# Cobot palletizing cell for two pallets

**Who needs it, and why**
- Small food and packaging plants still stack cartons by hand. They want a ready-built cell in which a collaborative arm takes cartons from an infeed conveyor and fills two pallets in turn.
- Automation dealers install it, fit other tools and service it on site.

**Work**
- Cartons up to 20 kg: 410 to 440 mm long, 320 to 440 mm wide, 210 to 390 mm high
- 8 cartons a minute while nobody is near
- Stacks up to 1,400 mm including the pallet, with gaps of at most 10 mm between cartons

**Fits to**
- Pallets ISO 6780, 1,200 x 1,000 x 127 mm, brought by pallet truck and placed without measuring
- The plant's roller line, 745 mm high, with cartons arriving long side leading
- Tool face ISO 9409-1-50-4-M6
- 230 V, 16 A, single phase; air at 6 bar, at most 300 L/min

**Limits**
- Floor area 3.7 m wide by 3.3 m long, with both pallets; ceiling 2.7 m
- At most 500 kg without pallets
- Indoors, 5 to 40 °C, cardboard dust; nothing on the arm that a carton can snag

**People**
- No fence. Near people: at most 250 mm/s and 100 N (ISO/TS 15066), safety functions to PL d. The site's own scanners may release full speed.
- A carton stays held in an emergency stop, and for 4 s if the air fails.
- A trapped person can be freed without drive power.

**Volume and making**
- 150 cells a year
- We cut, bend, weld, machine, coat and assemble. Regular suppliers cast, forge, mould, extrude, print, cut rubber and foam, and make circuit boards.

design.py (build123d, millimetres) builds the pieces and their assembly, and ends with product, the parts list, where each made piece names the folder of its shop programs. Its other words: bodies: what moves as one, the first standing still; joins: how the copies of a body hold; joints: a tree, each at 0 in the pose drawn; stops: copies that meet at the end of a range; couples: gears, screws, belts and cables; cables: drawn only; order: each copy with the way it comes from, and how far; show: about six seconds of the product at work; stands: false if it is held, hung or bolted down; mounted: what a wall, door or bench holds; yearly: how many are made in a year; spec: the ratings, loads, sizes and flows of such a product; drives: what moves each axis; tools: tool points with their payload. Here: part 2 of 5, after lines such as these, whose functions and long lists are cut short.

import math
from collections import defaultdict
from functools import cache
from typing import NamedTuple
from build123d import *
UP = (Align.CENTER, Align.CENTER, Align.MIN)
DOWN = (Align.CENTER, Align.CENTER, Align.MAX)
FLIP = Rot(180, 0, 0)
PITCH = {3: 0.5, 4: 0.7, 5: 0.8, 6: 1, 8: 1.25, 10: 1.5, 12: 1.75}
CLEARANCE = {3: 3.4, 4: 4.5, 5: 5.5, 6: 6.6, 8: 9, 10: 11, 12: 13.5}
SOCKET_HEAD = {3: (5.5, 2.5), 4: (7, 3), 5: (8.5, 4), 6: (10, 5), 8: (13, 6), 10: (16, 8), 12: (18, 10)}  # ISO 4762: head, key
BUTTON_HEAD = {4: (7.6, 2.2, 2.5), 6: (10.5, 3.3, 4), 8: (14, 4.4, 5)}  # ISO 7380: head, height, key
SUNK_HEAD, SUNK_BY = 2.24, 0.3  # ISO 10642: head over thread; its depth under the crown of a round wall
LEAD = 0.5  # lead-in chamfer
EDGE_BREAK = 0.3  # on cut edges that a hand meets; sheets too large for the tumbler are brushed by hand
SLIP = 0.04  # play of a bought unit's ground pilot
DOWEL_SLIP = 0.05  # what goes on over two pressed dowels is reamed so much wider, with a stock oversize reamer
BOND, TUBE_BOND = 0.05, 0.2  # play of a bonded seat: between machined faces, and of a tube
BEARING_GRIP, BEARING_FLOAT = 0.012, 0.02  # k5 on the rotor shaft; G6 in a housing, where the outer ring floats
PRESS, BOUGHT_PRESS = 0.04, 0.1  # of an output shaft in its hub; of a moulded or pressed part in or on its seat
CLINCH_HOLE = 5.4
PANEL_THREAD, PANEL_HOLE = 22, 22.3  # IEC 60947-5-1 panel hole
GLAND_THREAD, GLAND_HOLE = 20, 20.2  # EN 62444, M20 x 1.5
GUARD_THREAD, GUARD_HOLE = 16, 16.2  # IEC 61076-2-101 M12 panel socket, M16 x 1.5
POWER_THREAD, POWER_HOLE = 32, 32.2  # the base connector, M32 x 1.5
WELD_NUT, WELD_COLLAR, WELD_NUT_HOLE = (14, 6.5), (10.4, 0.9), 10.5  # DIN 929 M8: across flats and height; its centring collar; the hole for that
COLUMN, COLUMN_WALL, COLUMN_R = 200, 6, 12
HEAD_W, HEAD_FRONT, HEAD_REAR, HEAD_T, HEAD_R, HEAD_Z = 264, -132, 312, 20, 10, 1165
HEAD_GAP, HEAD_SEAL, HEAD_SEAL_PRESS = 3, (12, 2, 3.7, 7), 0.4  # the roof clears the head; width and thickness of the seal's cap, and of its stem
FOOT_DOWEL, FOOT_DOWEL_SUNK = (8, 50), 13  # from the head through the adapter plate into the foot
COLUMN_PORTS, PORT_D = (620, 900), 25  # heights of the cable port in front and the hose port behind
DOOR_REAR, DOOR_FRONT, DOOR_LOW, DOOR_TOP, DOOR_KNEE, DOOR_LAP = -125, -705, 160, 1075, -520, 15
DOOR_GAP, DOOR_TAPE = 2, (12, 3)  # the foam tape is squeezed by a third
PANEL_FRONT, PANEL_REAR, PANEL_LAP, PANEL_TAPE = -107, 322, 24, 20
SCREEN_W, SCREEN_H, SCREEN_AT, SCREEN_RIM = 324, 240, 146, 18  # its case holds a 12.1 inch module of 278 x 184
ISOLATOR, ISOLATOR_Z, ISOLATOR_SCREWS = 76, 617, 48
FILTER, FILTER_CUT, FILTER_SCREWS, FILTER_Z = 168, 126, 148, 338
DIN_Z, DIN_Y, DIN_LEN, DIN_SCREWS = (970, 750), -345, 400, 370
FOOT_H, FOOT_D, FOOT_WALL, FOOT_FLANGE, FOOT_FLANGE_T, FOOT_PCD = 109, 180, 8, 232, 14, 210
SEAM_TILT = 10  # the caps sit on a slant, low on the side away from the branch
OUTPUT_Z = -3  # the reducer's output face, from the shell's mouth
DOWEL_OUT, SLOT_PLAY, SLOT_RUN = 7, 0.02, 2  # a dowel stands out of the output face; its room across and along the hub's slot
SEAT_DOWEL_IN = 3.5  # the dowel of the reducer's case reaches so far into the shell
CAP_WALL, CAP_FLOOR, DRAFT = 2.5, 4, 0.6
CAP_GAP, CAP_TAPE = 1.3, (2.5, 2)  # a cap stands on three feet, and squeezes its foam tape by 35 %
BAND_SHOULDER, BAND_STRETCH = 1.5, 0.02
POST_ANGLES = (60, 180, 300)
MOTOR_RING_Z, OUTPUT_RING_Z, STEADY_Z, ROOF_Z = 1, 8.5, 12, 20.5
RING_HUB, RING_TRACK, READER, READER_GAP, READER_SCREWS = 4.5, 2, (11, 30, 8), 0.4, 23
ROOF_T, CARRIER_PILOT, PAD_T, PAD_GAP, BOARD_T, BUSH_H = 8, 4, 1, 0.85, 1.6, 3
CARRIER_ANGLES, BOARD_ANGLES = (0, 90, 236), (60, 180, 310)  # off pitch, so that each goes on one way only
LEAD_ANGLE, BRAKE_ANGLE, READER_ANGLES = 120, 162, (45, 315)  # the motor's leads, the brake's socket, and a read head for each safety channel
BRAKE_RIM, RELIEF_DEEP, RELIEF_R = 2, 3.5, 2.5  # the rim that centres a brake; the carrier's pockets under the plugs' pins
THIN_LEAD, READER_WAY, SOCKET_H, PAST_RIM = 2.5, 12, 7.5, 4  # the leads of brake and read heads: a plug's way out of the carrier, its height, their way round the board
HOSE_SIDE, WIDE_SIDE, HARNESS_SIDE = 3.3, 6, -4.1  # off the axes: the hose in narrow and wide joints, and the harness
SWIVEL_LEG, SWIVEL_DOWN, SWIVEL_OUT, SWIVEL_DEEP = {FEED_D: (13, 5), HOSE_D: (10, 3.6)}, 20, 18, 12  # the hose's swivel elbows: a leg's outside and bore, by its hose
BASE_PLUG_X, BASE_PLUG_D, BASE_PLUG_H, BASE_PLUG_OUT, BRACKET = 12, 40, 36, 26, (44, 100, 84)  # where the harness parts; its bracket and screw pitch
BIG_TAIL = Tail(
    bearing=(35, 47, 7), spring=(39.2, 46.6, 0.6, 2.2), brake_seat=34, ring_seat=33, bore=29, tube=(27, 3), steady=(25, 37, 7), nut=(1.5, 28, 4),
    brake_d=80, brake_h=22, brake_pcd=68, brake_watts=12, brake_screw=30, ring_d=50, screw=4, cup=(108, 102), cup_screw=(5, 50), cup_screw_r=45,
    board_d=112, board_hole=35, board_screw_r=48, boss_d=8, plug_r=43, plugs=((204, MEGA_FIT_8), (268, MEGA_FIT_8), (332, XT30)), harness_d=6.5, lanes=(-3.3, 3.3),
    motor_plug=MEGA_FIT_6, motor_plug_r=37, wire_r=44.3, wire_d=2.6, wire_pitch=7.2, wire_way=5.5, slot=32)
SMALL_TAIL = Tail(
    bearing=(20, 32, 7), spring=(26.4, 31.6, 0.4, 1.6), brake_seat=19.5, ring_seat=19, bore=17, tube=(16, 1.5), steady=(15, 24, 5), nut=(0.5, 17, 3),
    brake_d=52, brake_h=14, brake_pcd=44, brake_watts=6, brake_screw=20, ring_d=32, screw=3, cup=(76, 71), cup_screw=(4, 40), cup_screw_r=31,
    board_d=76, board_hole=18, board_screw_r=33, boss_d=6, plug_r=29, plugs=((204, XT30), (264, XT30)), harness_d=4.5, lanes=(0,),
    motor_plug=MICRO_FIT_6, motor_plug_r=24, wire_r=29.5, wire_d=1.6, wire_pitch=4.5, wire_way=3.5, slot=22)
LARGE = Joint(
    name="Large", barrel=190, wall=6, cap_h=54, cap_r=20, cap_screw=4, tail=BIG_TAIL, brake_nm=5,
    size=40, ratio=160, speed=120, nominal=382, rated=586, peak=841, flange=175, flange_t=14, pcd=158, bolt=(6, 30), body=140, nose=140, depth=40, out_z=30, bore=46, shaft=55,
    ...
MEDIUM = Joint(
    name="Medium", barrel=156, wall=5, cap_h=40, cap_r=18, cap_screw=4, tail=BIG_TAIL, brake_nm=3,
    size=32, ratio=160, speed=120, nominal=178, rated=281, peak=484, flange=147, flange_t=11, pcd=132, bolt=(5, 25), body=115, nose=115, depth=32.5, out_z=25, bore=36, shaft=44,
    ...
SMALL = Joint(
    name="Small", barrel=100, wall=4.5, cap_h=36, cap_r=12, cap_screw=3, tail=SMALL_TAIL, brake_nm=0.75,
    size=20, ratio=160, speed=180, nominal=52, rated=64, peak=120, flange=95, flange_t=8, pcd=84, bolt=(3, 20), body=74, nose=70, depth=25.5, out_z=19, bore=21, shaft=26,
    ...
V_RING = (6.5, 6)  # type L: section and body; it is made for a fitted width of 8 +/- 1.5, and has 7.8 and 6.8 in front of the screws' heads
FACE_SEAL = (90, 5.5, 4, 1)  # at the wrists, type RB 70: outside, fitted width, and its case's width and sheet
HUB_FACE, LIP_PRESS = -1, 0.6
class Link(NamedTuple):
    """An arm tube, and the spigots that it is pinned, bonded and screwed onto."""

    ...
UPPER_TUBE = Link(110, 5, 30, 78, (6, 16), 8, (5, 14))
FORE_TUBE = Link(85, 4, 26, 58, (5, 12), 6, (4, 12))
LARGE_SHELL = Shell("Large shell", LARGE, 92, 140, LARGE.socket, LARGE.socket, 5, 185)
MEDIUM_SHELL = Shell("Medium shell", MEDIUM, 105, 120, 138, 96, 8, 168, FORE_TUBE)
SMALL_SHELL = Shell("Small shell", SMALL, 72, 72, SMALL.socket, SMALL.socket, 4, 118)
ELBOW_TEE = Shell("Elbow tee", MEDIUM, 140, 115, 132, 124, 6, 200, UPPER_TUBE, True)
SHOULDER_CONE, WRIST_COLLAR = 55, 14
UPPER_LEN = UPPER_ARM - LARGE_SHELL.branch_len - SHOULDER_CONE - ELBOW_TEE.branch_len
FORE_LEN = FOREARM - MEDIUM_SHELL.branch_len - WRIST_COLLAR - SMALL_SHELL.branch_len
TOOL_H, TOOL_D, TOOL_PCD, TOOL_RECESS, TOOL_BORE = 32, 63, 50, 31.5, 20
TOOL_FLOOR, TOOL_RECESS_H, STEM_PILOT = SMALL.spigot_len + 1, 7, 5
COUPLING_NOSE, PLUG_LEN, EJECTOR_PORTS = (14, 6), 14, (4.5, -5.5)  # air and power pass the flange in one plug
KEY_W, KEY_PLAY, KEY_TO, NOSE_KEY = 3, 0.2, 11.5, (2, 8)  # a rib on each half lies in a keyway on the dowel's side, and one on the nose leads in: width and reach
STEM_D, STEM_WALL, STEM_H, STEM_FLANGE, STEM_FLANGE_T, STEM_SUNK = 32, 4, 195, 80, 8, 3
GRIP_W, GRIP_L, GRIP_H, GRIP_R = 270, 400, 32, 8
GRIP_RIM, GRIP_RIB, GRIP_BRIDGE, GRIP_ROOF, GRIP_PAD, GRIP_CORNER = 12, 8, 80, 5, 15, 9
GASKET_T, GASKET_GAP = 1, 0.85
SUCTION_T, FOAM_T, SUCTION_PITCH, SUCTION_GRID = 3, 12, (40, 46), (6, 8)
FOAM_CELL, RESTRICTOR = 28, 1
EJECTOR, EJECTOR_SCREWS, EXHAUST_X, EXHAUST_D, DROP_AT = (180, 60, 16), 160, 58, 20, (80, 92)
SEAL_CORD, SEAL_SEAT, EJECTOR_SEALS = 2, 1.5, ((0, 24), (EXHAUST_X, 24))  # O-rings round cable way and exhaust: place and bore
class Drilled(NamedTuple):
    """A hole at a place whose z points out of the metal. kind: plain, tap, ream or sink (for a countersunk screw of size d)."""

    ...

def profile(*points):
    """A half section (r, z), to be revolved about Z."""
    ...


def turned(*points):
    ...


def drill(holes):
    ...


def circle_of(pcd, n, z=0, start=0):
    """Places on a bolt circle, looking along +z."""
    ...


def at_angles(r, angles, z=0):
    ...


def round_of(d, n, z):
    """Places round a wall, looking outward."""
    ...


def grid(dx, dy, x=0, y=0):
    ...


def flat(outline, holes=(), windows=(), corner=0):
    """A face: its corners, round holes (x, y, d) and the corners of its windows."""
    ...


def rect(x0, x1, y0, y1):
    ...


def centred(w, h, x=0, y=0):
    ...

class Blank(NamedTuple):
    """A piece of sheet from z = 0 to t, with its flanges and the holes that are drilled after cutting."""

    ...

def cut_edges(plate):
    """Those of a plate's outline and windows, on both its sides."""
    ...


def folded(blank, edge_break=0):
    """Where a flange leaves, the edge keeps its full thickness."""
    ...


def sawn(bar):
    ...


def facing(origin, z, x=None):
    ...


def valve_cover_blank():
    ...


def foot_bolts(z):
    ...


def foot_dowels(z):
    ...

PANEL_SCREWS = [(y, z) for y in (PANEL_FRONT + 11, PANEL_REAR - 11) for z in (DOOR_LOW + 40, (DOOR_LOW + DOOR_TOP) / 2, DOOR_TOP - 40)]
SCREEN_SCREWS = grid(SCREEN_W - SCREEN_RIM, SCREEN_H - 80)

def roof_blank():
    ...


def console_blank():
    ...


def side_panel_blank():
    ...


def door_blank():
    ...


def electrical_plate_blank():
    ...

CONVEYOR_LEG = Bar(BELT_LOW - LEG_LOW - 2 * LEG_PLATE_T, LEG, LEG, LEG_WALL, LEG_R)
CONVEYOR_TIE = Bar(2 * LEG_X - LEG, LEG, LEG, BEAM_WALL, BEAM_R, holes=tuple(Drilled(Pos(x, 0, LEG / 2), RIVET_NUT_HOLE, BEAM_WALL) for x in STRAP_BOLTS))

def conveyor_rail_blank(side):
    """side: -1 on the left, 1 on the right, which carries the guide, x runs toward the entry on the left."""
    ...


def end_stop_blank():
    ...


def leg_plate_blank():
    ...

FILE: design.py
def make_roof():
    return folded(roof_blank(), EDGE_BREAK)


def make_side_panel():
    return folded(side_panel_blank(), EDGE_BREAK)


def make_door():
    return folded(door_blank(), EDGE_BREAK)


def make_valve_cover():
    return folded(valve_cover_blank())


def make_console():
    return folded(console_blank(), EDGE_BREAK)


def make_electrical_plate():
    return folded(electrical_plate_blank())


def make_left_conveyor_rail():
    return folded(conveyor_rail_blank(-1), EDGE_BREAK)


def make_right_conveyor_rail():
    return folded(conveyor_rail_blank(1), EDGE_BREAK)


def make_end_stop():
    return folded(end_stop_blank(), EDGE_BREAK)


def make_leg_plate():
    return folded(leg_plate_blank())


def make_conveyor_leg():
    return sawn(CONVEYOR_LEG)


def make_conveyor_tie():
    return sawn(CONVEYOR_TIE)


# ======== Arm. A socket's end face lies on z = 0 with its bore below; a spigot's shoulder lies on z = 0 with the spigot above.
def socket_holes(j, at=Location()):
    return [Drilled(at * p, j.radial[0], (j.socket - j.spigot) / 2 + 1, "sink") for p in round_of(j.socket, j.radial_n, -j.spigot_len / 2)]


def socket_dowels(j, z=0):
    """Two dowels in a spigot's shoulder clock the socket and carry its torque."""
    return at_angles((j.spigot + j.pin[0]) / 2 + 2, (j.pin_angle, -j.pin_angle), z)


def dowel_holes(j, at=Location(), socket=False):
    return [Drilled(at * p, j.pin[0] + DOWEL_SLIP * socket, j.pin[1] / 2 + 2 * socket, "ream", True) for p in socket_dowels(j)]


def tube_pin(d, z):
    """The pin that clocks an arm tube on its spigot"""
    return Pos(d / 2, 0, z) * Rot(0, 90, 0)


def spigot_holes(s, at=Location()):
    wall, middle = (s.spigot - s.spigot_bore) / 2 + 1, s.spigot_len / 2
    screws = [Drilled(at * p, s.radial[0], wall, "tap") for p in round_of(s.spigot, s.radial_n, middle)]
    return screws + ([Drilled(at * tube_pin(s.spigot, middle), s.pin[0], wall, "ream")] if isinstance(s, Link) else dowel_holes(s, at))


def cap_screws(j):
    """Where the cap's screws cross the seam, from the seam's middle."""
    r = j.barrel / 2 - j.cap_screw - 2.2
    return [Pos(x := r * math.cos(math.radians(a)), r * math.sin(math.radians(a)), x * math.tan(math.radians(SEAM_TILT))) for a in POST_ANGLES]


def seam_plane(z):
    return Plane(Pos(0, 0, z) * Rot(0, -SEAM_TILT, 0))


def seat_ring_top(s):
    j = s.joint
    return j.spigot_len + 3 if s.empty else j.shell_seat + 2.5 * j.bolt[0] + 4


def shell_bore(s):
    """The small diameter in the shell's mouth."""
    return s.joint.spigot if s.empty else s.joint.pilot


def shell_outside(s, stock=0):
    """The barrel with its branch; stock is left on the faces that are machined."""
    j, slope = s.joint, (s.root_d - s.end_d) / 2 / s.branch_len
    end = [(s.end_d / 2 - slope * stock, stock), (0, stock)]
    if s.link:
        r, tip = s.link.spigot / 2, s.link.spigot_len
        end[1:] = [(r + stock + 0.6, stock), (r + stock, tip + stock), (0, tip + stock)] if stock else [(r, 0), (r, tip - LEAD), (r - LEAD, tip), (0, tip)]
    with BuildPart() as body:
        with Locations(Pos(0, 0, -20) * Rot(0, 0, 180)):
            Cylinder(j.barrel / 2, s.seam + 60, align=UP)
        with Locations(s.branch):
            add(turned((0, -s.branch_len), (s.root_d / 2, -s.branch_len), *end))
        fillet(body.edges().filter_by(GeomType.BSPLINE), s.blend)
        split(bisect_by=Plane.XY.offset(-stock))
        split(bisect_by=seam_plane(s.seam + stock), keep=Keep.BOTTOM)
    return body.part


def shell_room(s, stock=0, past=1):
    """The hollow, which runs past each of the three openings."""
    j, ring, r = s.joint, seat_ring_top(s), s.joint.barrel / 2 - s.joint.wall
    bore, skirt = shell_bore(s) / 2 - stock, j.flange / 2 + 0.2 - stock
    if s.empty:
        mouth = [(bore, -past), (bore, 0)] if stock else [(bore + LEAD, -past), (bore + LEAD, 0), (bore, LEAD)]
    else:
        step = j.shell_seat - stock
        mouth = [(skirt, -past), *([(skirt, step - 3), (skirt - 1, step - 1), (skirt - 3, step), (bore, step)] if stock else [(skirt, step), (bore + LEAD, step), (bore, step + LEAD)])]
    top = s.seam + r * math.tan(math.radians(SEAM_TILT)) + past
    inner = lambda z: s.end_d / 2 - j.wall - z * (s.root_d - s.end_d) / 2 / s.branch_len
    if s.link:
        way = [(inner(-12), -12), (s.link.spigot_bore / 2, -4), (s.link.spigot_bore / 2, s.link.spigot_len + past)]
    else:
        seat, land = j.spigot / 2 - stock, -j.spigot_len - 2
        way = [(inner(0), land - 3), (seat, land + 3 * stock / (inner(0) - j.spigot / 2)), *([(seat, past)] if stock else [(seat, -LEAD), (seat + LEAD, 0), (seat + LEAD, past)])]
    with BuildPart() as room:
        with Locations(s.branch):
            add(turned((0, -s.branch_len), (inner(-s.branch_len), -s.branch_len), *way, (0, way[-1][1])))
        with Locations(Rot(0, 0, 180)):
            Cylinder(j.barrel / 2 + 1, ring + 4, align=UP, mode=Mode.SUBTRACT)
            add(turned((0, -past), *mouth, (bore, ring - 3 * stock / (r - bore - stock)), (r, ring + 3), (r, top), (0, top)))
        lug = j.cap_screw + 1.5
        with Locations(*(Pos(0, 0, s.seam) * at for at in cap_screws(j))):
            add(turned((0, -24), (lug, -16), (lug, 60), (0, 60)), mode=Mode.SUBTRACT)
    return room.part


def seat_dowel(j, z):
    """It is tight in the reducer and clocks it to the shell."""
    return Pos(j.pcd / 2, 0, z)


def shell_seat_holes(s):
    """Those in the mouth."""
    j = s.joint
    if s.empty:
        return dowel_holes(j, FLIP, True)
    deep = j.bolt[1] - j.flange_t - j.housing_flange + 2 * PITCH[j.bolt[0]]
    screws = [Drilled(at * FLIP, j.bolt[0], deep, "tap", True) for at in circle_of(j.pcd, 12, j.shell_seat, 15)]
    return screws + [Drilled(seat_dowel(j, j.shell_seat) * FLIP, j.pin[0], SEAT_DOWEL_IN + 1, "ream", True)]


def shell_branch_holes(s):
    return [] if s.link else dowel_holes(s.joint, s.branch, True)


def shell_side_holes(s):
    j = s.joint
    holes = spigot_holes(s.link, s.branch) if s.link else socket_holes(j, s.branch)
    holes += socket_holes(j, FLIP) if s.empty else []
    return holes + [Drilled(Pos(0, 0, s.seam) * at, j.cap_screw, 2 * j.cap_screw + 1, "tap", True) for at in cap_screws(j)]


def make_shell(s):
    with BuildPart() as shell:
        add(shell_outside(s))
        add(shell_room(s), mode=Mode.SUBTRACT)
        drill(shell_seat_holes(s) + shell_branch_holes(s) + shell_side_holes(s))
    return shell.part


def drafted(r, low, top):
    """A round of radius r at z = 0 that narrows upward by the mould's draft."""
    slope = math.tan(math.radians(DRAFT))
    return turned((0, low), (r - low * slope, low), (r - top * slope, top), (0, top))


def cap_body(r, top, corner):
    with BuildPart() as body:
        add(drafted(r, -r, top))
        fillet(body.edges().sort_by(Axis.Z)[-1], corner)
    return body.part


def cap_well(j):
    return SOCKET_HEAD[j.cap_screw][0] / 2 + 0.3


def cap_outside(j):
    r = j.barrel / 2
    with BuildPart() as cap:
        add(cap_body(r, j.cap_h, j.cap_r))
        split(bisect_by=seam_plane(CAP_GAP))
        with Locations(*(at * FLIP for at in cap_screws(j))):
            add(drafted(CLEARANCE[j.cap_screw] / 2 + 1.2, -CAP_FLOOR, 2))  # feet
        split(bisect_by=seam_plane(0))
        with Locations((0, 0, j.cap_h)):
            Cylinder(0.6 * r, 0.5, align=DOWN, mode=Mode.SUBTRACT)  # the badge's recess
        with Locations(*(at * Pos(0, 0, CAP_FLOOR) * FLIP for at in cap_screws(j))):
            add(drafted(cap_well(j), -r, 0), mode=Mode.SUBTRACT)
            Cylinder(CLEARANCE[j.cap_screw] / 2, 4 * CAP_FLOOR, mode=Mode.SUBTRACT)
    return cap.part


def cap_room(j):
    with BuildPart() as room:
        add(cap_body(j.barrel / 2 - CAP_WALL, j.cap_h - CAP_WALL - 0.5, j.cap_r - CAP_WALL))
        with Locations(*(at * FLIP for at in cap_screws(j))):
            add(drafted(cap_well(j) + 1.6, -j.barrel, 10), mode=Mode.SUBTRACT)
        split(bisect_by=seam_plane(-1))
    return room.part


def make_cap(j):
    with BuildPart() as cap:
        add(cap_outside(j))
        add(cap_room(j), mode=Mode.SUBTRACT)
    return cap.part


def motor_housing_section(j):
    t = j.tail
    outer, body, stator, seat, lip_r = j.flange / 2, j.body / 2, (j.stator + BOND) / 2, (t.bearing[1] + BEARING_FLOAT) / 2, t.spring[0] / 2 + 0.15
    floor, shoulder, lip_z, step = j.seat + j.depth + 1, j.stack_z + j.stack, j.wall_z + t.bearing[2] + t.spring[3], j.back - CARRIER_PILOT
    pilot, sleeve, cup, brake, rim = (j.pilot - j.play) / 2, j.sleeve / 2, (t.cup[1] - BOND) / 2, t.brake_d / 2, j.back + BRAKE_RIM
    return [(body + LEAD, j.seat), (outer, j.seat), (outer, j.shell_seat), (pilot, j.shell_seat), (pilot, floor + 3), (sleeve, floor + 6),
            (sleeve, step), (cup, step), (cup, rim - LEAD), (cup - LEAD, rim), (brake + LEAD, rim), (brake, rim - LEAD), (brake, j.back),
            (lip_r, j.back), (lip_r, lip_z), (seat, lip_z), (seat, j.wall_z + LEAD), (seat + LEAD, j.wall_z),
            (j.stator / 2 - j.rim + 0.3, j.wall_z), (j.stator / 2 - j.rim + 0.3, shoulder), (stator, shoulder), (stator, floor + LEAD), (stator + LEAD, floor), (body, floor), (body, j.seat + LEAD)]


def lead_side(x, y=0, z=0):
    """A place on the side where the leads of motor and brake come up."""
    return Rot(0, 0, LEAD_ANGLE) * Pos(x, y, z)


def carrier_screws(t, z):
    return at_angles(t.cup_screw_r, CARRIER_ANGLES, z)


def motor_housing_holes(j):
    t, wall, rim = j.tail, j.back - j.wall_z, j.back + BRAKE_RIM
    flange = [Drilled(at * FLIP, CLEARANCE[j.bolt[0]], j.housing_flange) for at in circle_of(j.pcd, 12, j.seat, 15)]
    flange += [Drilled(seat_dowel(j, j.seat) * FLIP, CLEARANCE[j.pin[0]], j.housing_flange)]
    tapped = [Drilled(at, t.screw, wall, "tap") for at in circle_of(t.brake_pcd, 3, j.back)] + [Drilled(at, t.cup_screw[0], wall + BRAKE_RIM, "tap") for at in carrier_screws(t, rim)]
    return flange + tapped + [Drilled(lead_side(t.wire_r, k * t.wire_pitch, rim), t.wire_way, wall + BRAKE_RIM) for k in (-1, 0, 1)]


def rotor_shaft_section(j):
    t, low, ring_z = j.tail, j.input - 4, j.brake_top + MOTOR_RING_Z
    collar, rotor, pilot, bore, top = j.rotor / 2 + 3, (j.rotor - BOND) / 2, j.input_d / 2, t.bore / 2, ring_z + RING_HUB + RING_TRACK
    bearing, brake, ring = (t.bearing[0] + BEARING_GRIP) / 2, round(1.002 * t.brake_seat, 2) / 2, (t.ring_seat - SLIP) / 2
    shoulder, brake_z = t.bearing[0] / 2 + 0.8, j.back + 1
    return [(pilot + LEAD, low), (collar, low), (collar, j.input), (rotor, j.input), (rotor, j.carrier - LEAD), (rotor - LEAD, j.carrier),
            (shoulder, j.carrier), (shoulder, j.wall_z), (bearing, j.wall_z), (bearing, brake_z - LEAD), (brake, brake_z), (brake, ring_z - LEAD), (ring, ring_z),
            (ring, top - 0.3), (ring - 0.3, top), (bore, top), (bore, j.input), (pilot, j.input), (pilot, low + LEAD)]


def rotor_shaft_holes(j):
    return [Drilled(at * FLIP, CLEARANCE[j.input_bolt[0]], j.carrier - j.input) for at in circle_of(j.input_pcd, 6, j.input)]


def hub_section(j):
    rim, spigot, pocket, bore, recess = j.barrel / 2 - 1, (j.spigot - j.play) / 2, j.spigot_bore / 2, j.tail.steady[0] / 2, j.out_d / 2
    end, foot = -j.neck - j.spigot_len, min(j.socket / 2 + BAND_SHOULDER, rim - 1)
    return [(pocket, end), (spigot - 1, end), (spigot, end + 1), (spigot, -j.neck), (foot, -j.neck), (rim, -4), (rim, HUB_FACE - LEAD), (rim - LEAD, HUB_FACE),
            (recess + LEAD, HUB_FACE), (recess, HUB_FACE - LEAD), (recess, OUTPUT_Z), (bore + 0.2, OUTPUT_Z), (bore, OUTPUT_Z - 0.2), (bore, j.web), (pocket, j.web)]


def hub_dowel(j, z):
    """Between two of the hub's screws. The pilot centres the hub, and this dowel, in a radial slot, keeps the joint's zero."""
    return at_angles(j.out_pcd / 2, [j.out_pin_angle], z)[0]


def hub_slot(j):
    """Length and width."""
    return j.out_pin[0] + SLOT_PLAY + SLOT_RUN, j.out_pin[0] + SLOT_PLAY


def hub_holes(j):
    axial = [Drilled(at, CLEARANCE[j.out_bolt[0]], j.hub_web) for at in circle_of(j.out_pcd, j.out_n, OUTPUT_Z)]
    return axial + spigot_holes(j, Pos(0, 0, -j.neck) * FLIP)


def make_hub(j):
    with BuildPart() as hub:
        revolve(profile(*hub_section(j)), Axis.Z)
        with BuildSketch(Plane(hub_dowel(j, OUTPUT_Z))):
            SlotOverall(*hub_slot(j))
        extrude(amount=-j.hub_web, mode=Mode.SUBTRACT)
        chamfer(hub.edges(Select.LAST).group_by(Axis.Z)[-1], LEAD)
        drill(hub_holes(j))
    return hub.part


def foot_section():
    j, r, room = LARGE, FOOT_D / 2, FOOT_D / 2 - FOOT_WALL
    band, bore = FOOT_H - j.spigot_len - 2, j.spigot / 2
    return [(room, 0), (FOOT_FLANGE / 2, 0), (FOOT_FLANGE / 2, FOOT_FLANGE_T - 2), (FOOT_FLANGE / 2 - 2, FOOT_FLANGE_T), (r + 4, FOOT_FLANGE_T), (r, FOOT_FLANGE_T + 4),
            (r, band - 6), (j.socket / 2, band), (j.socket / 2, FOOT_H), (bore + LEAD, FOOT_H), (bore, FOOT_H - LEAD), (bore, band - 4), (room, band - 14)]


def foot_holes():
    bolts = [Drilled(at, CLEARANCE[10], FOOT_FLANGE_T) for at in foot_bolts(FOOT_FLANGE_T)] + [Drilled(at, FOOT_DOWEL[0] + DOWEL_SLIP, FOOT_FLANGE_T, "ream") for at in foot_dowels(FOOT_FLANGE_T)]
    return bolts + socket_holes(LARGE, Pos(0, 0, FOOT_H)) + dowel_holes(LARGE, Pos(0, 0, FOOT_H), True)


def adapter_section(j, link, collar, inside):
    """From a joint's socket to an arm tube: collar is the outline between the two spigots, inside the bore's."""
    a, b, top = (j.spigot - j.play) / 2, link.spigot / 2, collar[-1][1]
    tip = top + link.spigot_len
    return [(inside[-1][0], -j.spigot_len), (a - 1, -j.spigot_len), (a, 1 - j.spigot_len), (a, 0), *collar, (b, top), (b, tip - 1), (b - 1, tip), (inside[0][0], tip), *inside[1:-1]]


def shoulder_adapter_section():
    rim, neck, wide, narrow = LARGE.socket / 2, ELBOW_TEE.end_d / 2, LARGE.spigot_bore / 2, UPPER_TUBE.spigot_bore / 2
    collar = [(rim - EDGE_BREAK, 0), (rim, EDGE_BREAK), (rim, 8), (neck, SHOULDER_CONE - 15), (neck, SHOULDER_CONE - EDGE_BREAK), (neck - EDGE_BREAK, SHOULDER_CONE)]
    return adapter_section(LARGE, UPPER_TUBE, collar, [(narrow,), (narrow, SHOULDER_CONE - 3), (wide, 6), (wide,)])


def wrist_adapter_section():
    rim, bore = SMALL.socket / 2 + BAND_SHOULDER, SMALL.spigot_bore / 2
    collar = [(rim - EDGE_BREAK, 0), (rim, EDGE_BREAK), (rim, WRIST_COLLAR - EDGE_BREAK), (rim - EDGE_BREAK, WRIST_COLLAR)]
    return adapter_section(SMALL, FORE_TUBE, collar, [(bore,), (bore,)])


def adapter_holes(j, link, length):
    return spigot_holes(j, FLIP) + spigot_holes(link._replace(spigot_bore=min(link.spigot_bore, j.spigot_bore)), Pos(0, 0, length))


def tube_holes(link, length):
    ends = link.spigot_len / 2, length - link.spigot_len / 2
    pins = [Drilled(tube_pin(link.d, z), link.pin[0], link.wall + 1, "ream") for z in ends]
    return [Drilled(at, link.radial[0], link.wall + 1, "sink") for z in ends for at in round_of(link.d, link.radial_n, z)] + pins


TOOL_KEYWAY, STEM_KEYWAY = (TOOL_RECESS_H - TOOL_H, -TOOL_FLOOR), (-STEM_PILOT, STEM_FLANGE_T - STEM_SUNK)


def tool_bolts(z):
    return circle_of(TOOL_PCD, 4, z, 45)


def tool_dowel(z):
    return Pos(TOOL_PCD / 2, 0, z)


def tool_flange_section():
    j, face, recess = SMALL, -TOOL_H, TOOL_RECESS / 2
    floor, bore, pilot = -TOOL_FLOOR, j.spigot / 2, (TOOL_D - 0.02) / 2
    return [(recess + LEAD, face), (pilot - LEAD, face), (pilot, face + LEAD), (pilot, face + 6.5), (j.socket / 2 - 2, face + 6.5), (j.socket / 2, face + 8.5), (j.socket / 2, 0),
            (bore + LEAD, 0), (bore, -LEAD), (bore, floor), (TOOL_BORE / 2, floor), (TOOL_BORE / 2, face + TOOL_RECESS_H), (recess, face + TOOL_RECESS_H), (recess, face + LEAD)]


def tool_flange_holes():
    return socket_holes(SMALL) + dowel_holes(SMALL, socket=True) + [Drilled(at * FLIP, 6, 10, "tap", True) for at in tool_bolts(-TOOL_H)] + [Drilled(tool_dowel(-TOOL_H) * FLIP, 6, 9, "ream", True)]


def stem_flange_section():
    pilot, rim, t, seat = (TOOL_RECESS - SMALL.play) / 2, STEM_FLANGE / 2, STEM_FLANGE_T, STEM_D / 2 + 0.1
    bore = TOOL_BORE / 2
    return [(bore + LEAD, -STEM_PILOT), (pilot - LEAD, -STEM_PILOT), (pilot, LEAD - STEM_PILOT), (pilot, 0), (rim, 0), (rim, t - 1), (rim - 1, t), (seat, t), (seat, t - STEM_SUNK),
            (bore, t - STEM_SUNK), (bore, LEAD - STEM_PILOT)]


def stem_flange_holes():
    return [Drilled(at, CLEARANCE[6], STEM_FLANGE_T) for at in tool_bolts(STEM_FLANGE_T)] + [Drilled(tool_dowel(STEM_FLANGE_T), 6, STEM_FLANGE_T, "ream")]


def make_turned(section, holes=()):
    with BuildPart() as piece:
        revolve(profile(*section), Axis.Z)
        if holes:
            drill(holes)
    return piece.part


def make_keyed(section, holes, keyway):
    """A flange with the keyway that clocks its half of the tool's connector to the dowel."""
    with BuildPart() as flange:
        add(make_turned(section, holes))
        extrude(flat(rect(0, KEY_TO, -KEY_W / 2, KEY_W / 2)).moved(Pos(0, 0, keyway[0])), keyway[1] - keyway[0], mode=Mode.SUBTRACT)
    return flange.part


def make_tube(d, wall, length):
    with BuildPart() as tube:
        with BuildSketch():
            Circle(d / 2)
            Circle(d / 2 - wall, mode=Mode.SUBTRACT)
        extrude(amount=length)
    return tube.part


def tube_seat(link):
    """The bore of an arm tube's end, as (r, depth); it runs out at 30 degrees."""
    r, raw, depth = link.seat / 2, link.d / 2 - link.wall, link.spigot_len + 1
    return [(r + LEAD, 0), (r, LEAD), (r, depth), (raw - 0.5, depth + (r - raw + 0.5) / math.tan(math.radians(30)))]


def make_arm_tube(link, length):
    seat = tube_seat(link)
    with BuildPart() as tube:
        add(make_tube(link.d, link.wall, length))
        with Locations(Location(), Pos(0, 0, length) * FLIP):
            add(turned((0, 0), *seat, (0, seat[-1][1])), mode=Mode.SUBTRACT)
        drill(tube_holes(link, length))
    return tube.part


def output_shaft_section(j):
    """Pressed into the hub up to one shoulder."""
    t, shoulder = j.tail, j.brake_top + OUTPUT_RING_Z
    r, bore, low, seat = t.tube[0] / 2, t.tube[0] / 2 - t.tube[1], (t.steady[0] + PRESS) / 2, t.steady[0] / 2
    return [(bore, j.web), (low - 0.3, j.web), (low, j.web + 1), (low, OUTPUT_Z), (r, OUTPUT_Z),
            (r, shoulder), (seat, shoulder), (seat, j.shaft_end - 0.4), (seat - 0.4, j.shaft_end), (bore, j.shaft_end)]


def carrier_section(t):
    """A cup on the motor housing's back, z = 0: it holds the output shaft's bearing and the read heads, and leads the board's heat away."""
    r, pilot, seat, low, roof = t.cup[0] / 2, t.cup[1] / 2, (t.steady[1] + BEARING_FLOAT) / 2, -CARRIER_PILOT, t.brake_h + ROOF_Z
    spanner, mouth = seat + 1.5, t.brake_h + STEADY_Z + t.steady[2]
    return [(pilot + LEAD, low), (r, low), (r, roof - LEAD), (r - LEAD, roof), (spanner, roof), (spanner, mouth), (seat + 0.3, mouth), (seat, mouth - 0.3),
            (seat, roof - ROOF_T), (pilot, roof - ROOF_T), (pilot, low + LEAD)]


def board_screws(t, z=0):
    return at_angles(t.board_screw_r, BOARD_ANGLES, z)


def board_plugs(t):
    """On a drive board: the plugs of the harness that comes through the shaft, of the one that goes to the branch, and of the wrists' fused one."""
    return at_angles(t.plug_r, [angle for angle, _ in t.plugs])


def board_sockets(t):
    """On top of a drive board: the sockets of the brake and of the two read heads."""
    return at_angles(t.board_d / 2 - 8, [BRAKE_ANGLE]) + at_angles(t.ring_d / 2 + 8, READER_ANGLES)


def reader_places(t, z):
    return at_angles((t.ring_d + READER[0]) / 2 + READER_GAP, READER_ANGLES, z)


def pinned_plugs(t):
    """Angle, radius and kind of each plug whose pins pass through a drive board."""
    return [(angle, t.plug_r, plug) for angle, plug in t.plugs] + [(LEAD_ANGLE, t.motor_plug_r, t.motor_plug)]


def relief_faces(t):
    """The pockets in the carrier and the windows in the pad, under those pins."""
    with BuildSketch() as faces:
        for angle, r, plug in pinned_plugs(t):
            with Locations(*at_angles(r, [angle])):
                RectangleRounded(*plug.relief, RELIEF_R)
    return faces.sketch


def slot_top(t):
    """The slot is open at the carrier's mouth, so that the cup goes on over leads that have their plugs."""
    return t.brake_h + 4


def carrier_holes(t):
    top = Pos(0, 0, t.brake_h + ROOF_Z)
    sunk = [Drilled(top * at, t.cup_screw[0], ROOF_T, "sink") for at in carrier_screws(t, 0)]
    sunk += [Drilled(top * at * Pos(*p), 3, ROOF_T, "sink") for at in reader_places(t, 0) for p in grid(0, READER_SCREWS)]
    wall, under_roof = (t.cup[0] - t.cup[1]) / 2, -ROOF_T - READER_WAY / 2 - 0.5
    ways = [Drilled(top * at * Rot(0, 90, 0), READER_WAY, wall + 1) for at in at_angles(t.cup[0] / 2, READER_ANGLES, under_roof)]
    return sunk + [Drilled(top * at, t.screw, ROOF_T + PAD_GAP, "tap") for at in board_screws(t, PAD_GAP)] + ways

def make_board_carrier(t):
    with BuildPart() as cup:
        revolve(profile(*carrier_section(t)), Axis.Z)
        with Locations(*board_screws(t, t.brake_h + ROOF_Z)):  # the bosses take the screws' force and set the pad's squeeze
            Cylinder(t.boss_d / 2, PAD_GAP, align=UP)
        extrude(relief_faces(t).moved(Pos(0, 0, t.brake_h + ROOF_Z)), -RELIEF_DEEP, mode=Mode.SUBTRACT)
        with Locations(lead_side(t.cup[0] / 2, 0, slot_top(t))):
            Box(t.slot, t.slot, slot_top(t) + CARRIER_PILOT, align=DOWN, mode=Mode.SUBTRACT)
        drill(carrier_holes(t))
    return cup.part


def thermal_pad_blank(t):
    """Ceramic-filled, 3 W/m K."""
    with BuildSketch() as pad:
        Circle(t.cup[0] / 2)
        with Locations((t.cup[0] / 2 - 1, 0)):
            Rectangle(t.cup[0], t.cup[0], align=(Align.MIN, Align.CENTER), mode=Mode.SUBTRACT)  # marks the branch's side
        add(relief_faces(t), mode=Mode.SUBTRACT)
        for at, d in [(Location(), t.steady[1] + 1), *((at, t.boss_d + 1) for at in board_screws(t))]:
            with Locations(at.position):
                Circle(d / 2, mode=Mode.SUBTRACT)
    return Blank(PAD_T, pad.sketch)


def band_size(j):
    """As made, before it is stretched over its socket."""
    return round((1 - BAND_STRETCH) * j.socket + 2 * j.band, 1), j.band, j.spigot_len


def make_drive_board(t):
    with BuildPart() as board:
        with BuildSketch():
            Circle(t.board_d / 2)
            Circle(t.board_hole / 2, mode=Mode.SUBTRACT)
            with Locations(*board_screws(t)):
                Circle((t.screw + 0.2) / 2, mode=Mode.SUBTRACT)
            for angle, r, plug in pinned_plugs(t):
                for outward, along, d in plug.pegs:
                    with Locations(Rot(0, 0, angle) * Pos(r + outward, along)):
                        Circle(d / 2, mode=Mode.SUBTRACT)
        extrude(amount=BOARD_T)
    return board.part


# ======== Gripper; the top of its body lies on z = 0
GRIP_SCREWS = [(s * (GRIP_W - GRIP_RIM) / 2, y) for s in (-1, 1) for y in (-165, -55, 55, 165)] + [(x, s * (GRIP_L - GRIP_RIM) / 2) for s in (-1, 1) for x in (-70, 70)]
SUCTION_HOLES = [tuple(at.position)[:2] for at in GridLocations(*SUCTION_PITCH, *SUCTION_GRID).local_locations]
FOAM, FOAM_HOLES = (GRIP_W - 2 * GRIP_RIM, GRIP_L - 2 * GRIP_RIM), [(x, y, FOAM_CELL) for x, y in SUCTION_HOLES] + [(*DROP_AT, 14)]
STEM_TUBE = (STEM_D, STEM_WALL, STEM_H - 2 * (STEM_FLANGE_T - STEM_SUNK))


def gripper_pockets():
    """Middle, width, length and floor of the four vacuum chambers and of the ejector's bay that joins them."""
    w, l = (GRIP_W - GRIP_RIB) / 2 - GRIP_RIM, (GRIP_L - GRIP_BRIDGE) / 2 - GRIP_RIM
    return [(p, w, l, -GRIP_ROOF) for p in grid(w + GRIP_RIB, l + GRIP_BRIDGE)] + [((0, 0), EJECTOR[0] + 40, GRIP_BRIDGE + 40, -GRIP_PAD)]


def gripper_holes():
    top = [Drilled(at, 6, 10, "tap", True) for at in tool_bolts(0)] + [Drilled(tool_dowel(0), 6, 9, "ream", True), Drilled(Pos(EXHAUST_X, 0, 0), EXHAUST_D, GRIP_PAD)]
    under = [Drilled(Pos(x, y, -GRIP_H) * FLIP, 4, 10, "tap", True) for x, y in GRIP_SCREWS]
    return top, under + [Drilled(Pos(x, y, -GRIP_PAD) * FLIP, 4, 10, "tap", True) for x, y in grid(EJECTOR_SCREWS, 0)]


def make_gripper_body():
    with BuildPart() as body:
        with BuildSketch():
            RectangleRounded(GRIP_W, GRIP_L, GRIP_R)
            Circle(TOOL_BORE / 2, mode=Mode.SUBTRACT)
        extrude(amount=-GRIP_H)
        chamfer(cut_edges(body), EDGE_BREAK)
        Cylinder(TOOL_RECESS / 2, 6, align=DOWN, mode=Mode.SUBTRACT)
        for middle, w, l, floor in gripper_pockets():
            with BuildSketch(Plane.XY.offset(floor)):
                with Locations(middle):
                    RectangleRounded(w, l, GRIP_CORNER)
            extrude(amount=-GRIP_H, mode=Mode.SUBTRACT)
        for x, bore in EJECTOR_SEALS:
            with Locations((x, 0, -GRIP_PAD)):
                Cylinder(bore / 2 + SEAL_CORD, SEAL_SEAT, align=UP, mode=Mode.SUBTRACT)
        drill(sum(gripper_holes(), []))
    return body.part


def gripper_gasket_blank():
    return Blank(GASKET_T, flat(centred(GRIP_W, GRIP_L), [(x, y, CLEARANCE[4]) for x, y in GRIP_SCREWS], [centred(*FOAM)], GRIP_R))


def suction_plate_blank():
    holes = [(x, y, RESTRICTOR) for x, y in SUCTION_HOLES] + [(x, y, CLEARANCE[4]) for x, y in GRIP_SCREWS] + [(*DROP_AT, 12.2)]
    return Blank(SUCTION_T, flat(centred(GRIP_W, GRIP_L), holes, corner=GRIP_R))


def foam_pad_blank():
    return Blank(FOAM_T, flat(centred(*FOAM), FOAM_HOLES, corner=GRIP_R))


# ======== The pieces of arm and gripper
def make_arm_foot():
    return make_turned(foot_section(), foot_holes())


def make_large_shell():
    return make_shell(LARGE_SHELL)


def make_medium_shell():
    return make_shell(MEDIUM_SHELL)


def make_small_shell():
    return make_shell(SMALL_SHELL)


def make_elbow_tee():
    return make_shell(ELBOW_TEE)


def make_large_cap():
    return make_cap(LARGE)


def make_large_motor_housing():
    return make_turned(motor_housing_section(LARGE), motor_housing_holes(LARGE))


def make_large_rotor_shaft():
    return make_turned(rotor_shaft_section(LARGE), rotor_shaft_holes(LARGE))


def make_large_hub():
    return make_hub(LARGE)


def make_large_output_shaft():
    return make_turned(output_shaft_section(LARGE))


def make_large_band():
    return make_tube(*band_size(LARGE))


def make_medium_cap():
    return make_cap(MEDIUM)


def make_medium_motor_housing():
    return make_turned(motor_housing_section(MEDIUM), motor_housing_holes(MEDIUM))


def make_medium_rotor_shaft():
    return make_turned(rotor_shaft_section(MEDIUM), rotor_shaft_holes(MEDIUM))


def make_medium_hub():
    return make_hub(MEDIUM)


def make_medium_output_shaft():
    return make_turned(output_shaft_section(MEDIUM))


def make_medium_band():
    return make_tube(*band_size(MEDIUM))


def make_small_cap():
    return make_cap(SMALL)


def make_small_motor_housing():
    return make_turned(motor_housing_section(SMALL), motor_housing_holes(SMALL))


def make_small_rotor_shaft():
    return make_turned(rotor_shaft_section(SMALL), rotor_shaft_holes(SMALL))


def make_small_hub():
    return make_hub(SMALL)


def make_small_output_shaft():
    return make_turned(output_shaft_section(SMALL))


def make_small_band():
    return make_tube(*band_size(SMALL))


def make_large_board_carrier():
    return make_board_carrier(BIG_TAIL)


def make_small_board_carrier():
    return make_board_carrier(SMALL_TAIL)


def make_large_thermal_pad():
    return folded(thermal_pad_blank(BIG_TAIL))


def make_small_thermal_pad():
    return folded(thermal_pad_blank(SMALL_TAIL))


def make_large_drive_board():
    return make_drive_board(BIG_TAIL)


def make_small_drive_board():
    return make_drive_board(SMALL_TAIL)


def make_shoulder_adapter():
    return make_turned(shoulder_adapter_section(), adapter_holes(LARGE, UPPER_TUBE, SHOULDER_CONE))


def make_wrist_adapter():
    return make_turned(wrist_adapter_section(), adapter_holes(SMALL, FORE_TUBE, WRIST_COLLAR))


def make_upper_arm_tube():
    return make_arm_tube(UPPER_TUBE, UPPER_LEN)


def make_forearm_tube():
    return make_arm_tube(FORE_TUBE, FORE_LEN)


def make_tool_flange():
    return make_keyed(tool_flange_section(), tool_flange_holes(), TOOL_KEYWAY)


def make_stem_flange():
    return make_keyed(stem_flange_section(), stem_flange_holes(), STEM_KEYWAY)


def make_stem_tube():
    return make_tube(*STEM_TUBE)


def make_gripper_gasket():
    return folded(gripper_gasket_blank())


def make_suction_plate():
    return folded(suction_plate_blank(), EDGE_BREAK)


def make_foam_pad():
    return folded(foam_pad_blank())


# ======== Bought parts
def screw_body(head, m, length, top, key, deep):
    with BuildPart() as screw:
        revolve(profile((0, -length), (0.4 * m, -length), (m / 2, 0.1 * m - length), *head, (0, top)), Axis.Z)
        with BuildSketch(Plane.XY.offset(top)):
            RegularPolygon(key / 2, 6, major_radius=False)
        extrude(amount=-deep, mode=Mode.SUBTRACT)
    return screw.part


def make_screw(standard, m, length):
    if standard == "ISO4762":
        r, key = SOCKET_HEAD[m][0] / 2, SOCKET_HEAD[m][1]
        return screw_body([(m / 2, 0), (r, 0), (r, 0.9 * m), (r - 0.1 * m, m)], m, length, m, key, 0.55 * m)
    if standard == "ISO10642":
        r = SUNK_HEAD * m / 2
        return screw_body([(m / 2, m / 2 - r), (r, 0)], m, length, 0, round(0.62 * m * 2) / 2, 0.4 * m)
    if standard == "ISO4026":
        return screw_body([(m / 2, 0)], m, length, 0, m / 2, m / 2)
    if standard == "TAPPING":
        return turned((0, -length), (0.1 * m, -length), (m / 2, 0.8 * m - length), (m / 2, 0), (0.95 * m, 0), (0.95 * m, 0.48 * m), (0.62 * m, 0.83 * m), (0, 0.83 * m))
    head, high, key = BUTTON_HEAD[m]
    return screw_body([(m / 2, 0), (head / 2, 0), (head / 2, 0.15 * high), (0.42 * head, 0.55 * high), (0.24 * head, high)], m, length, high, key, 0.55 * high)


def make_hexagon(af, height, bore, face=0):
    """A nut; with a face, it bears on a round of its width across flats."""
    with BuildPart() as nut:
        with BuildSketch(Plane.XY.offset(face)):
            RegularPolygon(af / 2, 6, major_radius=False)
        extrude(amount=height - face)
        if face:
            Cylinder(af / 2 - 0.1, face, align=UP)
        Cylinder(bore / 2, height, align=UP, mode=Mode.SUBTRACT)
    return nut.part


def make_weld_nut():
    """As welded: its three projections have melted, and it lies flat on z = 0."""
    (af, height), (collar, high) = WELD_NUT, WELD_COLLAR
    with BuildPart() as nut:
        add(make_hexagon(af, height - high, 8))
        add(make_ring(8, collar, -high, 0))
    return nut.part


def make_dowel(d, length):
    return turned((0, 0), (0.4 * d, 0), (d / 2, 0.1 * d), (d / 2, length - 0.1 * d), (0.4 * d, length), (0, length))


def make_clinch_nut():
    return turned((2, -0.9), (CLINCH_HOLE / 2, -0.9), (CLINCH_HOLE / 2, 0), (3.95, 0), (3.95, 2), (2, 2))


def make_ring(inner, outer, low, top):
    return turned(*rect(inner / 2, outer / 2, low, top))


def make_reducer_case(j):
    body, back, mouth, front = (j.body - SLIP) / 2, j.seat + j.depth, j.out_d / 2 + 0.4, j.seat - j.flange_t
    section = [(mouth, 0), (j.nose / 2 - LEAD, 0), (j.nose / 2, LEAD), (j.nose / 2, front), (j.flange / 2, front), (j.flange / 2, j.seat), (body, j.seat), (body, back - 1), (body - 1, back),
               (j.shaft / 2 + 0.4, back), (j.shaft / 2 + 0.4, j.seat - 2), (mouth, j.seat - 2)]
    return make_turned(section, [Drilled(at, CLEARANCE[j.bolt[0]], j.flange_t) for at in circle_of(j.pcd, 12, j.seat, 15)] + [Drilled(seat_dowel(j, j.seat), j.pin[0], j.flange_t - 2)])


def output_threads(j):
    return [Drilled(at * FLIP, j.out_bolt[0], j.out_bolt[1] - j.hub_web + 1.5) for at in circle_of(j.out_pcd, j.out_n, OUTPUT_Z)]


def input_threads(j):
    return [Drilled(at, j.input_bolt[0], 4.5) for at in circle_of(j.input_pcd, 6, j.input)]


def make_reducer_output(j):
    bore, r = j.shaft / 2 + 0.4, (j.out_d - SLIP) / 2
    dowel = Drilled(hub_dowel(j, OUTPUT_Z) * FLIP, j.out_pin[0], j.out_pin[1] - DOWEL_OUT + 1)
    return make_turned([(bore, OUTPUT_Z), (r - LEAD, OUTPUT_Z), (r, OUTPUT_Z + LEAD), (r, j.seat - 2.3), (bore, j.seat - 2.3)], output_threads(j) + [dowel])


def make_reducer_input(j):
    collar, r, front = j.seat + j.depth + 0.4, (j.input_d - SLIP) / 2, OUTPUT_Z + 2
    return make_turned([(j.bore / 2, front), (j.shaft / 2, front), (j.shaft / 2, collar), (r, collar), (r, j.input), (j.bore / 2, j.input)], input_threads(j))


def make_stator(j):
    outer, inner, low, top = j.stator / 2 - j.rim, j.gap_d / 2 + 1.3, j.stack_z - j.winding, j.stack_z + j.stack + j.winding
    with BuildPart() as stator:
        add(make_ring(j.gap_d, j.stator, j.stack_z, j.stack_z + j.stack))
        add(turned(*rect(inner, outer, low, top)))
        with Locations((0, 0, low), (0, 0, top)):
            with PolarLocations((outer + inner) / 2, j.slots, 180 / j.slots):
                Box(outer - inner + 2, 1.2, 1.5 * j.winding, mode=Mode.SUBTRACT)  # between the coils
    return stator.part


def make_motor_rotor(j):
    return make_ring(j.rotor, j.gap_d - 1.2, j.input, j.input + j.stack + 4)


def make_bearing_ring(size, outer):  # the balls are drawn as part of the outer ring, with a rib that runs in the inner ring's race
    bore, outside, width = size
    r, race = (bore + round(0.32 * (outside - bore), 1)) / 2 + 0.05 * outer, 0.07 * width
    with BuildPart() as ring:
        add(make_ring(2 * r, outside, 0, width) if outer else make_ring(bore, 2 * r, 0, width))
        add(turned((r, width / 2 - 2 * race), (r, width / 2 + 2 * race), (r - race, width / 2)), mode=Mode.ADD if outer else Mode.SUBTRACT)
    return ring.part


def make_wave_washer(t):
    bore, outside, sheet, high = t.spring
    wave, turns = (high - sheet) / 2, [math.radians(10 * k) for k in range(36)]
    rims = [Edge.make_spline([(d / 2 * math.cos(a), d / 2 * math.sin(a), wave + wave * math.cos(3 * a)) for a in turns], periodic=True) for d in (bore, outside)]
    with BuildPart() as washer:
        extrude(Face.make_surface_from_curves(*rims), amount=sheet, dir=(0, 0, 1))
    return washer.part


def make_brake(t):
    r, bore, hollow = (t.brake_d - SLIP) / 2, t.brake_seat / 2 + 2.5, t.brake_pcd / 2 - t.screw
    section = [(bore, 0), (r, 0), (r, 3), (r - 1, 3), (r - 1, 6), (r, 6), (r, t.brake_h), (bore, t.brake_h), (bore, 6), (hollow, 6), (hollow, 3), (bore, 3)]
    return make_turned(section, [Drilled(at, CLEARANCE[t.screw], t.brake_h) for at in circle_of(t.brake_pcd, 3, t.brake_h)])


def make_brake_disc(t):
    bore, rim = t.brake_seat / 2, t.brake_pcd / 2 - t.screw - 0.5
    return turned((bore, 1.5), (bore + 2, 1.5), (bore + 2, 3.1), (rim, 3.1), (rim, 5.9), (bore + 2, 5.9), (bore + 2, t.brake_h - 2), (bore, t.brake_h - 2))


def ring_thread(t):
    return Drilled(Pos(t.ring_seat / 2 + 4.5, 0, RING_HUB / 2) * Rot(0, 90, 0), 3, 4.5)


def make_motor_ring(t):
    bore, hub, r, top = t.ring_seat / 2, t.ring_seat / 2 + 4.5, t.ring_d / 2, RING_HUB + RING_TRACK
    return make_turned([(bore, 0), (hub, 0), (hub, RING_HUB), (r, RING_HUB), (r, top), (bore, top)], [ring_thread(t)._replace(depth=5)])


def make_output_ring(t):
    bore, r, top = t.steady[0] / 2 + 0.01, t.ring_d / 2, STEADY_Z - OUTPUT_RING_Z
    return turned((bore, 0), (r, 0), (r, RING_TRACK), (bore + 1.3, RING_TRACK), (bore + 1.3, top), (bore, top))


def reader_threads():
    return [Drilled(Pos(x, y, READER[2]), 3, 6) for x, y in grid(0, READER_SCREWS)]


def make_swivel(down_hose, out_hose):
    legs = ((FLIP, SWIVEL_DOWN, down_hose), (Rot(0, 90, 0), SWIVEL_OUT, out_hose))
    with BuildPart() as elbow:
        Sphere(SWIVEL_LEG[down_hose][0] / 2 + 0.5)
        for leg, length, hose in legs:
            r = SWIVEL_LEG[hose][0] / 2
            with Locations(leg):
                Cylinder(r - 0.5, length, align=UP)
            with Locations(leg * Pos(0, 0, length)):
                Cylinder(r, SWIVEL_DEEP, align=DOWN)
        for leg, length, hose in legs:
            with Locations(leg * Pos(0, 0, length)):
                Cylinder(hose / 2 + 0.1, SWIVEL_DEEP, align=DOWN, mode=Mode.SUBTRACT)
                Cylinder(SWIVEL_LEG[hose][1] / 2, length + 1, align=DOWN, mode=Mode.SUBTRACT)
    return elbow.part


def make_base_connector():
    """The panel socket, with the angled plug on it; the lead leaves toward -y."""
    r, outlet = BASE_PLUG_D / 2, facing((0, -BASE_PLUG_OUT, BASE_PLUG_H), (0, -1, 0))
    with BuildPart() as connector:
        add(turned((0, -12), (POWER_THREAD / 2, -12), (POWER_THREAD / 2, 0), (r, 0), (r, BASE_PLUG_H + r - 3), (r - 3, BASE_PLUG_H + r), (0, BASE_PLUG_H + r)))
        with Locations(outlet):
            Cylinder(r - 8, BASE_PLUG_OUT + 6)
            Cylinder(BIG_TAIL.harness_d + 0.2, BASE_PLUG_OUT, align=UP, mode=Mode.SUBTRACT)
    return connector.part


def make_coupling(plug):
    """Half of the tool's connector, from the face that its collar lies on; the air way runs through it."""
    r, nose, reach = (TOOL_BORE + BOUGHT_PRESS) / 2, COUPLING_NOSE[0] / 2, TOOL_RECESS_H - STEM_PILOT
    front = [(nose - 0.1, -0.8), (nose - 0.1, 1 - reach - COUPLING_NOSE[1]), (nose - 1, -reach - COUPLING_NOSE[1] + 0.2)] if plug else [(nose, -0.8), (nose, COUPLING_NOSE[1])]
    length = PLUG_LEN if plug else TOOL_H - TOOL_RECESS_H - TOOL_FLOOR
    section = [(0, length), (r - LEAD, length), (r, length - LEAD), (r, 0), (r + 2, 0), (r + 2, -0.8), *front, (0, front[-1][1])]
    with BuildPart() as half:
        revolve(profile(*section), Axis.Z)
        extrude(profile((r - 1, 0), (KEY_TO - 0.2, 0), (KEY_TO - 0.2, length - 2), (r - 1, length)), (KEY_W - KEY_PLAY) / 2, both=True)
        if plug:
            extrude(profile((nose - 1, front[-1][1]), (NOSE_KEY[1], front[1][1] + 1), (NOSE_KEY[1], 0), (nose - 1, 0)), NOSE_KEY[0] / 2, both=True)
        else:
            extrude(profile(*rect(0, NOSE_KEY[1] + 0.2, -0.8, COUPLING_NOSE[1])), NOSE_KEY[0] / 2 + 0.1, both=True, mode=Mode.SUBTRACT)
        drill([Drilled(Pos(0, -HOSE_SIDE if plug else HOSE_SIDE, length), 4, 2 * length)])
    return half.part


def make_v_ring(j):
    r, free, (section, body) = j.nose / 2, 0.98 * j.nose / 2, V_RING  # it is stretched onto its seat
    rim, back, tip = r + section, j.seat - j.flange_t - j.bolt[0] - 0.2, HUB_FACE - LIP_PRESS
    front = back - body
    return turned((free, front), (r + 1, front), (rim - 1.5, tip), (rim, tip), (r + 2.5, front + 1), (rim, back - body / 2), (rim, back), (free, back))


def make_seal_case(j):
    """The steel case of a face seal, which is pressed onto its seat."""
    outside, width, case, sheet = FACE_SEAL
    r, rim, back = (j.nose - BOUGHT_PRESS) / 2, outside / 2, HUB_FACE + width
    front = back - case
    return turned((r, front), (r + sheet, front), (r + sheet, back - sheet), (rim - sheet, back - sheet), (rim - sheet, front), (rim, front), (rim, back), (r, back))


def make_face_seal(j):
    """The rubber lip in that case."""
    outside, width, case, sheet = FACE_SEAL
    r, rim, back, tip = (j.nose - BOUGHT_PRESS) / 2 + sheet, outside / 2, HUB_FACE + width - sheet, HUB_FACE - LIP_PRESS
    front = back + sheet - case
    return turned((r, front), (r + 2, front), (rim - 4, tip), (rim - 2.5, tip), (r + 3, back - 1), (r + 3, back), (r, back))


def make_earth_stud():
    return turned((0, 0), (2, 0), (2, 11.5), (1.5, 12), (0, 12))


def make_lock_washer(bore, d, t):
    return make_tube(d, (d - bore) / 2, t)


def make_cap_tape(j):
    length, (width, t) = j.barrel / math.cos(math.radians(SEAM_TILT)), CAP_TAPE
    with BuildPart() as tape:
        with BuildSketch():
            Ellipse(length / 2, j.barrel / 2)
            Ellipse(length / 2 - width, j.barrel / 2 - width, mode=Mode.SUBTRACT)
        extrude(amount=t)
    return tape.part


def make_tape(outline, width):
    """A frame of foam tape; outline gives its corners, so far in from the sheet's edge."""
    with BuildPart() as tape:
        extrude(flat(outline(1.5), windows=[outline(1.5 + width)], corner=3), DOOR_TAPE[1] / 2, both=True)
    return tape.part


def make_panel_tape():
    with BuildPart() as tape:
        add(make_tape(lambda inset: rect(PANEL_FRONT + inset, PANEL_REAR - inset, DOOR_LOW + inset, DOOR_TOP - inset), PANEL_TAPE))
        drill([Drilled(Pos(y, z, DOOR_TAPE[1]), CLEARANCE[4], 2 * DOOR_TAPE[1]) for y, z in PANEL_SCREWS])
    return tape.part


def make_head_seal():
    """Its stem is squeezed between the head and the sheet's edge, and its cap, z = 0, presses on the roof."""
    cap_w, cap_t, stem_w, stem_h = HEAD_SEAL
    with BuildPart() as seal:
        for out, height in ((cap_w, cap_t), (stem_w, -stem_h)):
            with BuildSketch():
                RectangleRounded(HEAD_W + 2 * out, HEAD_REAR - HEAD_FRONT + 2 * out, HEAD_R + out)
                RectangleRounded(HEAD_W, HEAD_REAR - HEAD_FRONT, HEAD_R, mode=Mode.SUBTRACT)
            extrude(amount=height)
    return seal.part


def make_o_ring(bore):
    with BuildPart() as ring:
        Torus((bore + SEAL_CORD) / 2, SEAL_CORD / 2)
    return ring.part


def make_shaft_bush(t):
    r, bore = t.steady[0] / 2 - 0.02, t.tube[0] / 2 - t.tube[1]
    return turned((r, -BUSH_H), (r + 0.7, -BUSH_H), (r + 0.7, 1.5), (bore + 1, 1.5), (bore + 0.3, 1), (bore, 0), (r, 0))


def make_stem_bush():
    r = TOOL_BORE / 2
    return turned((r - 1, -0.8), (r + 2, -0.8), (r + 2, 0), (r, 0), (r, 10), (r - 1, 10), (r - 2, 9), (r - 2, 0.2))


def make_grommet():
    r = PORT_D / 2
    return turned((8, 3), (r + 3, 3), (r + 3, 0), (r, 0), (r, -COLUMN_WALL), (r + 2, -COLUMN_WALL), (r, -COLUMN_WALL - 3), (8, -COLUMN_WALL - 3))


def make_panel_unit(head, depth):
    """A lamp or button for a 22 mm hole: the outline of its head from the panel's face, and its threaded barrel."""
    return turned((0, -depth), (10, -depth), (10, -14), (PANEL_THREAD / 2, -14), (PANEL_THREAD / 2, 0), *head, (0, head[-1][1]))


def make_key_switch():
    with BuildPart() as switch:
        add(make_panel_unit([(14.5, 0), (14.5, 6), (13, 8), (9, 8), (9, 14)], 30))
        with Locations((0, 0, 14)):
            Box(2, 8, 12, align=DOWN, mode=Mode.SUBTRACT)  # for the key
    return switch.part


def make_gland():
    r = GLAND_THREAD / 2
    with BuildPart() as gland:
        add(turned((5.5, -8), (r, -8), (r, 0), (12.5, 0), (12.5, 1), (10.6, 1), (10.6, 21), (9, 27), (5.5, 27)))
        with BuildSketch(Plane.XY.offset(1), Plane.XY.offset(13)):
            RegularPolygon(12.5, 6, major_radius=False)
            Circle(r, mode=Mode.SUBTRACT)
        extrude(amount=5.5)
    return gland.part


def make_guard_socket():
    r = GUARD_THREAD / 2
    with BuildPart() as socket:
        add(turned((0, -15), (r, -15), (r, 0), (10, 0), (10, 3.6), (9.6, 4), (6, 4), (6, -5), (4.2, -5), (4.2, 3.5), (0, 3.5)))
        with Locations((0, 0, 3.5)):
            with PolarLocations(2.75, 7):
                Cylinder(0.6, 8, align=DOWN, mode=Mode.SUBTRACT)
            Cylinder(0.6, 8, align=DOWN, mode=Mode.SUBTRACT)
    return socket.part


def make_air_inlet():
    r = GLAND_THREAD / 2
    return turned((4, -25), (9, -25), (9, -14), (r, -14), (r, 0), (13, 0), (13, 5), (9, 5), (9, 15), (4, 15))


def make_lamp_dome():
    with BuildPart() as dome:
        Sphere(21, arc_size1=0, align=UP)
    return dome.part


def make_unit(size, holes=(), corner=3, feet=None):
    """A case that stands on z = 0, with a wider foot plate if feet gives its size."""
    with BuildPart() as unit:
        Box(*size, align=UP)
        fillet(unit.edges().filter_by(Axis.Z), corner)
        if feet:
            Box(*feet, align=UP)
        if holes:
            drill(holes)
    return unit.part


def back_threads(points, depth=8):
    return [Drilled(Pos(x, y, 0) * FLIP, 4, depth) for x, y in points]


def through(points, m, t):
    return [Drilled(Pos(x, y, t), CLEARANCE[m], t) for x, y in points]


def make_filter(fan):
    with BuildPart() as unit:
        Box(FILTER, FILTER, 12, align=UP)
        fillet(unit.edges().filter_by(Axis.Z), 6)
        Box(FILTER_CUT - 2, FILTER_CUT - 2, 60 if fan else 16, align=DOWN)
        with Locations((0, 0, 6)):
            Cylinder(FILTER_CUT / 2 - 5, 80, align=DOWN, mode=Mode.SUBTRACT)
        if fan:
            with Locations((0, 0, -40)):
                Cylinder(22, 30)
                with PolarLocations(40, 6):
                    Box(40, 4, 16)
        with Locations((0, 0, 12)):
            with GridLocations(0, 13, 1, 10):
                Box(FILTER_SCREWS - 16, 6, 8, align=DOWN, mode=Mode.SUBTRACT)  # louvres
        drill(back_threads(grid(FILTER_SCREWS, FILTER_SCREWS)))
    return unit.part


def make_isolator():
    with BuildPart() as switch:
        add(make_unit((ISOLATOR, ISOLATOR, 10), back_threads(grid(ISOLATOR_SCREWS, ISOLATOR_SCREWS)), 5))
        Cylinder(20, 60, align=DOWN)
        Cylinder(29, 18, align=UP)
        Box(12, 54, 32, align=UP)
    return switch.part


def make_touchscreen():
    with BuildPart() as screen:
        add(make_unit((SCREEN_W, SCREEN_H, 6), back_threads(SCREEN_SCREWS, 5), 6))
        Box(SCREEN_W - 2 * SCREEN_RIM - 4, SCREEN_H - 2 * SCREEN_RIM - 4, 42, align=DOWN)
        with Locations((0, 0, 6)):
            Box(SCREEN_W - 20, SCREEN_H - 20, 0.6, align=DOWN, mode=Mode.SUBTRACT)
    return screen.part


def make_din_rail():  # IEC 60715, 35 x 7.5
    half = [(13.5, 0), (13.5, 6.5), (17.5, 6.5), (17.5, 7.5), (12.5, 7.5), (12.5, 1)]
    with BuildPart() as rail:
        with BuildSketch(Plane.YZ):
            Polygon(*half, *((-y, z) for y, z in half[::-1]), align=None)
        extrude(amount=DIN_LEN / 2, both=True)
        drill(through(grid(DIN_SCREWS, 0), 4, 1))
    return rail.part


def make_din_device(w, h, depth):
    with BuildPart() as device:
        with Locations((0, 0, 4)):
            Box(w, h, 0.7 * depth, align=UP)
            Box(w, 45, depth, align=UP)
        with Locations((0, 0, 6.5)):
            Box(w, 35, 1, align=UP, mode=Mode.SUBTRACT)  # its clip grips the rail's lips
            Box(w, 31, 3, align=DOWN, mode=Mode.SUBTRACT)
    return device.part
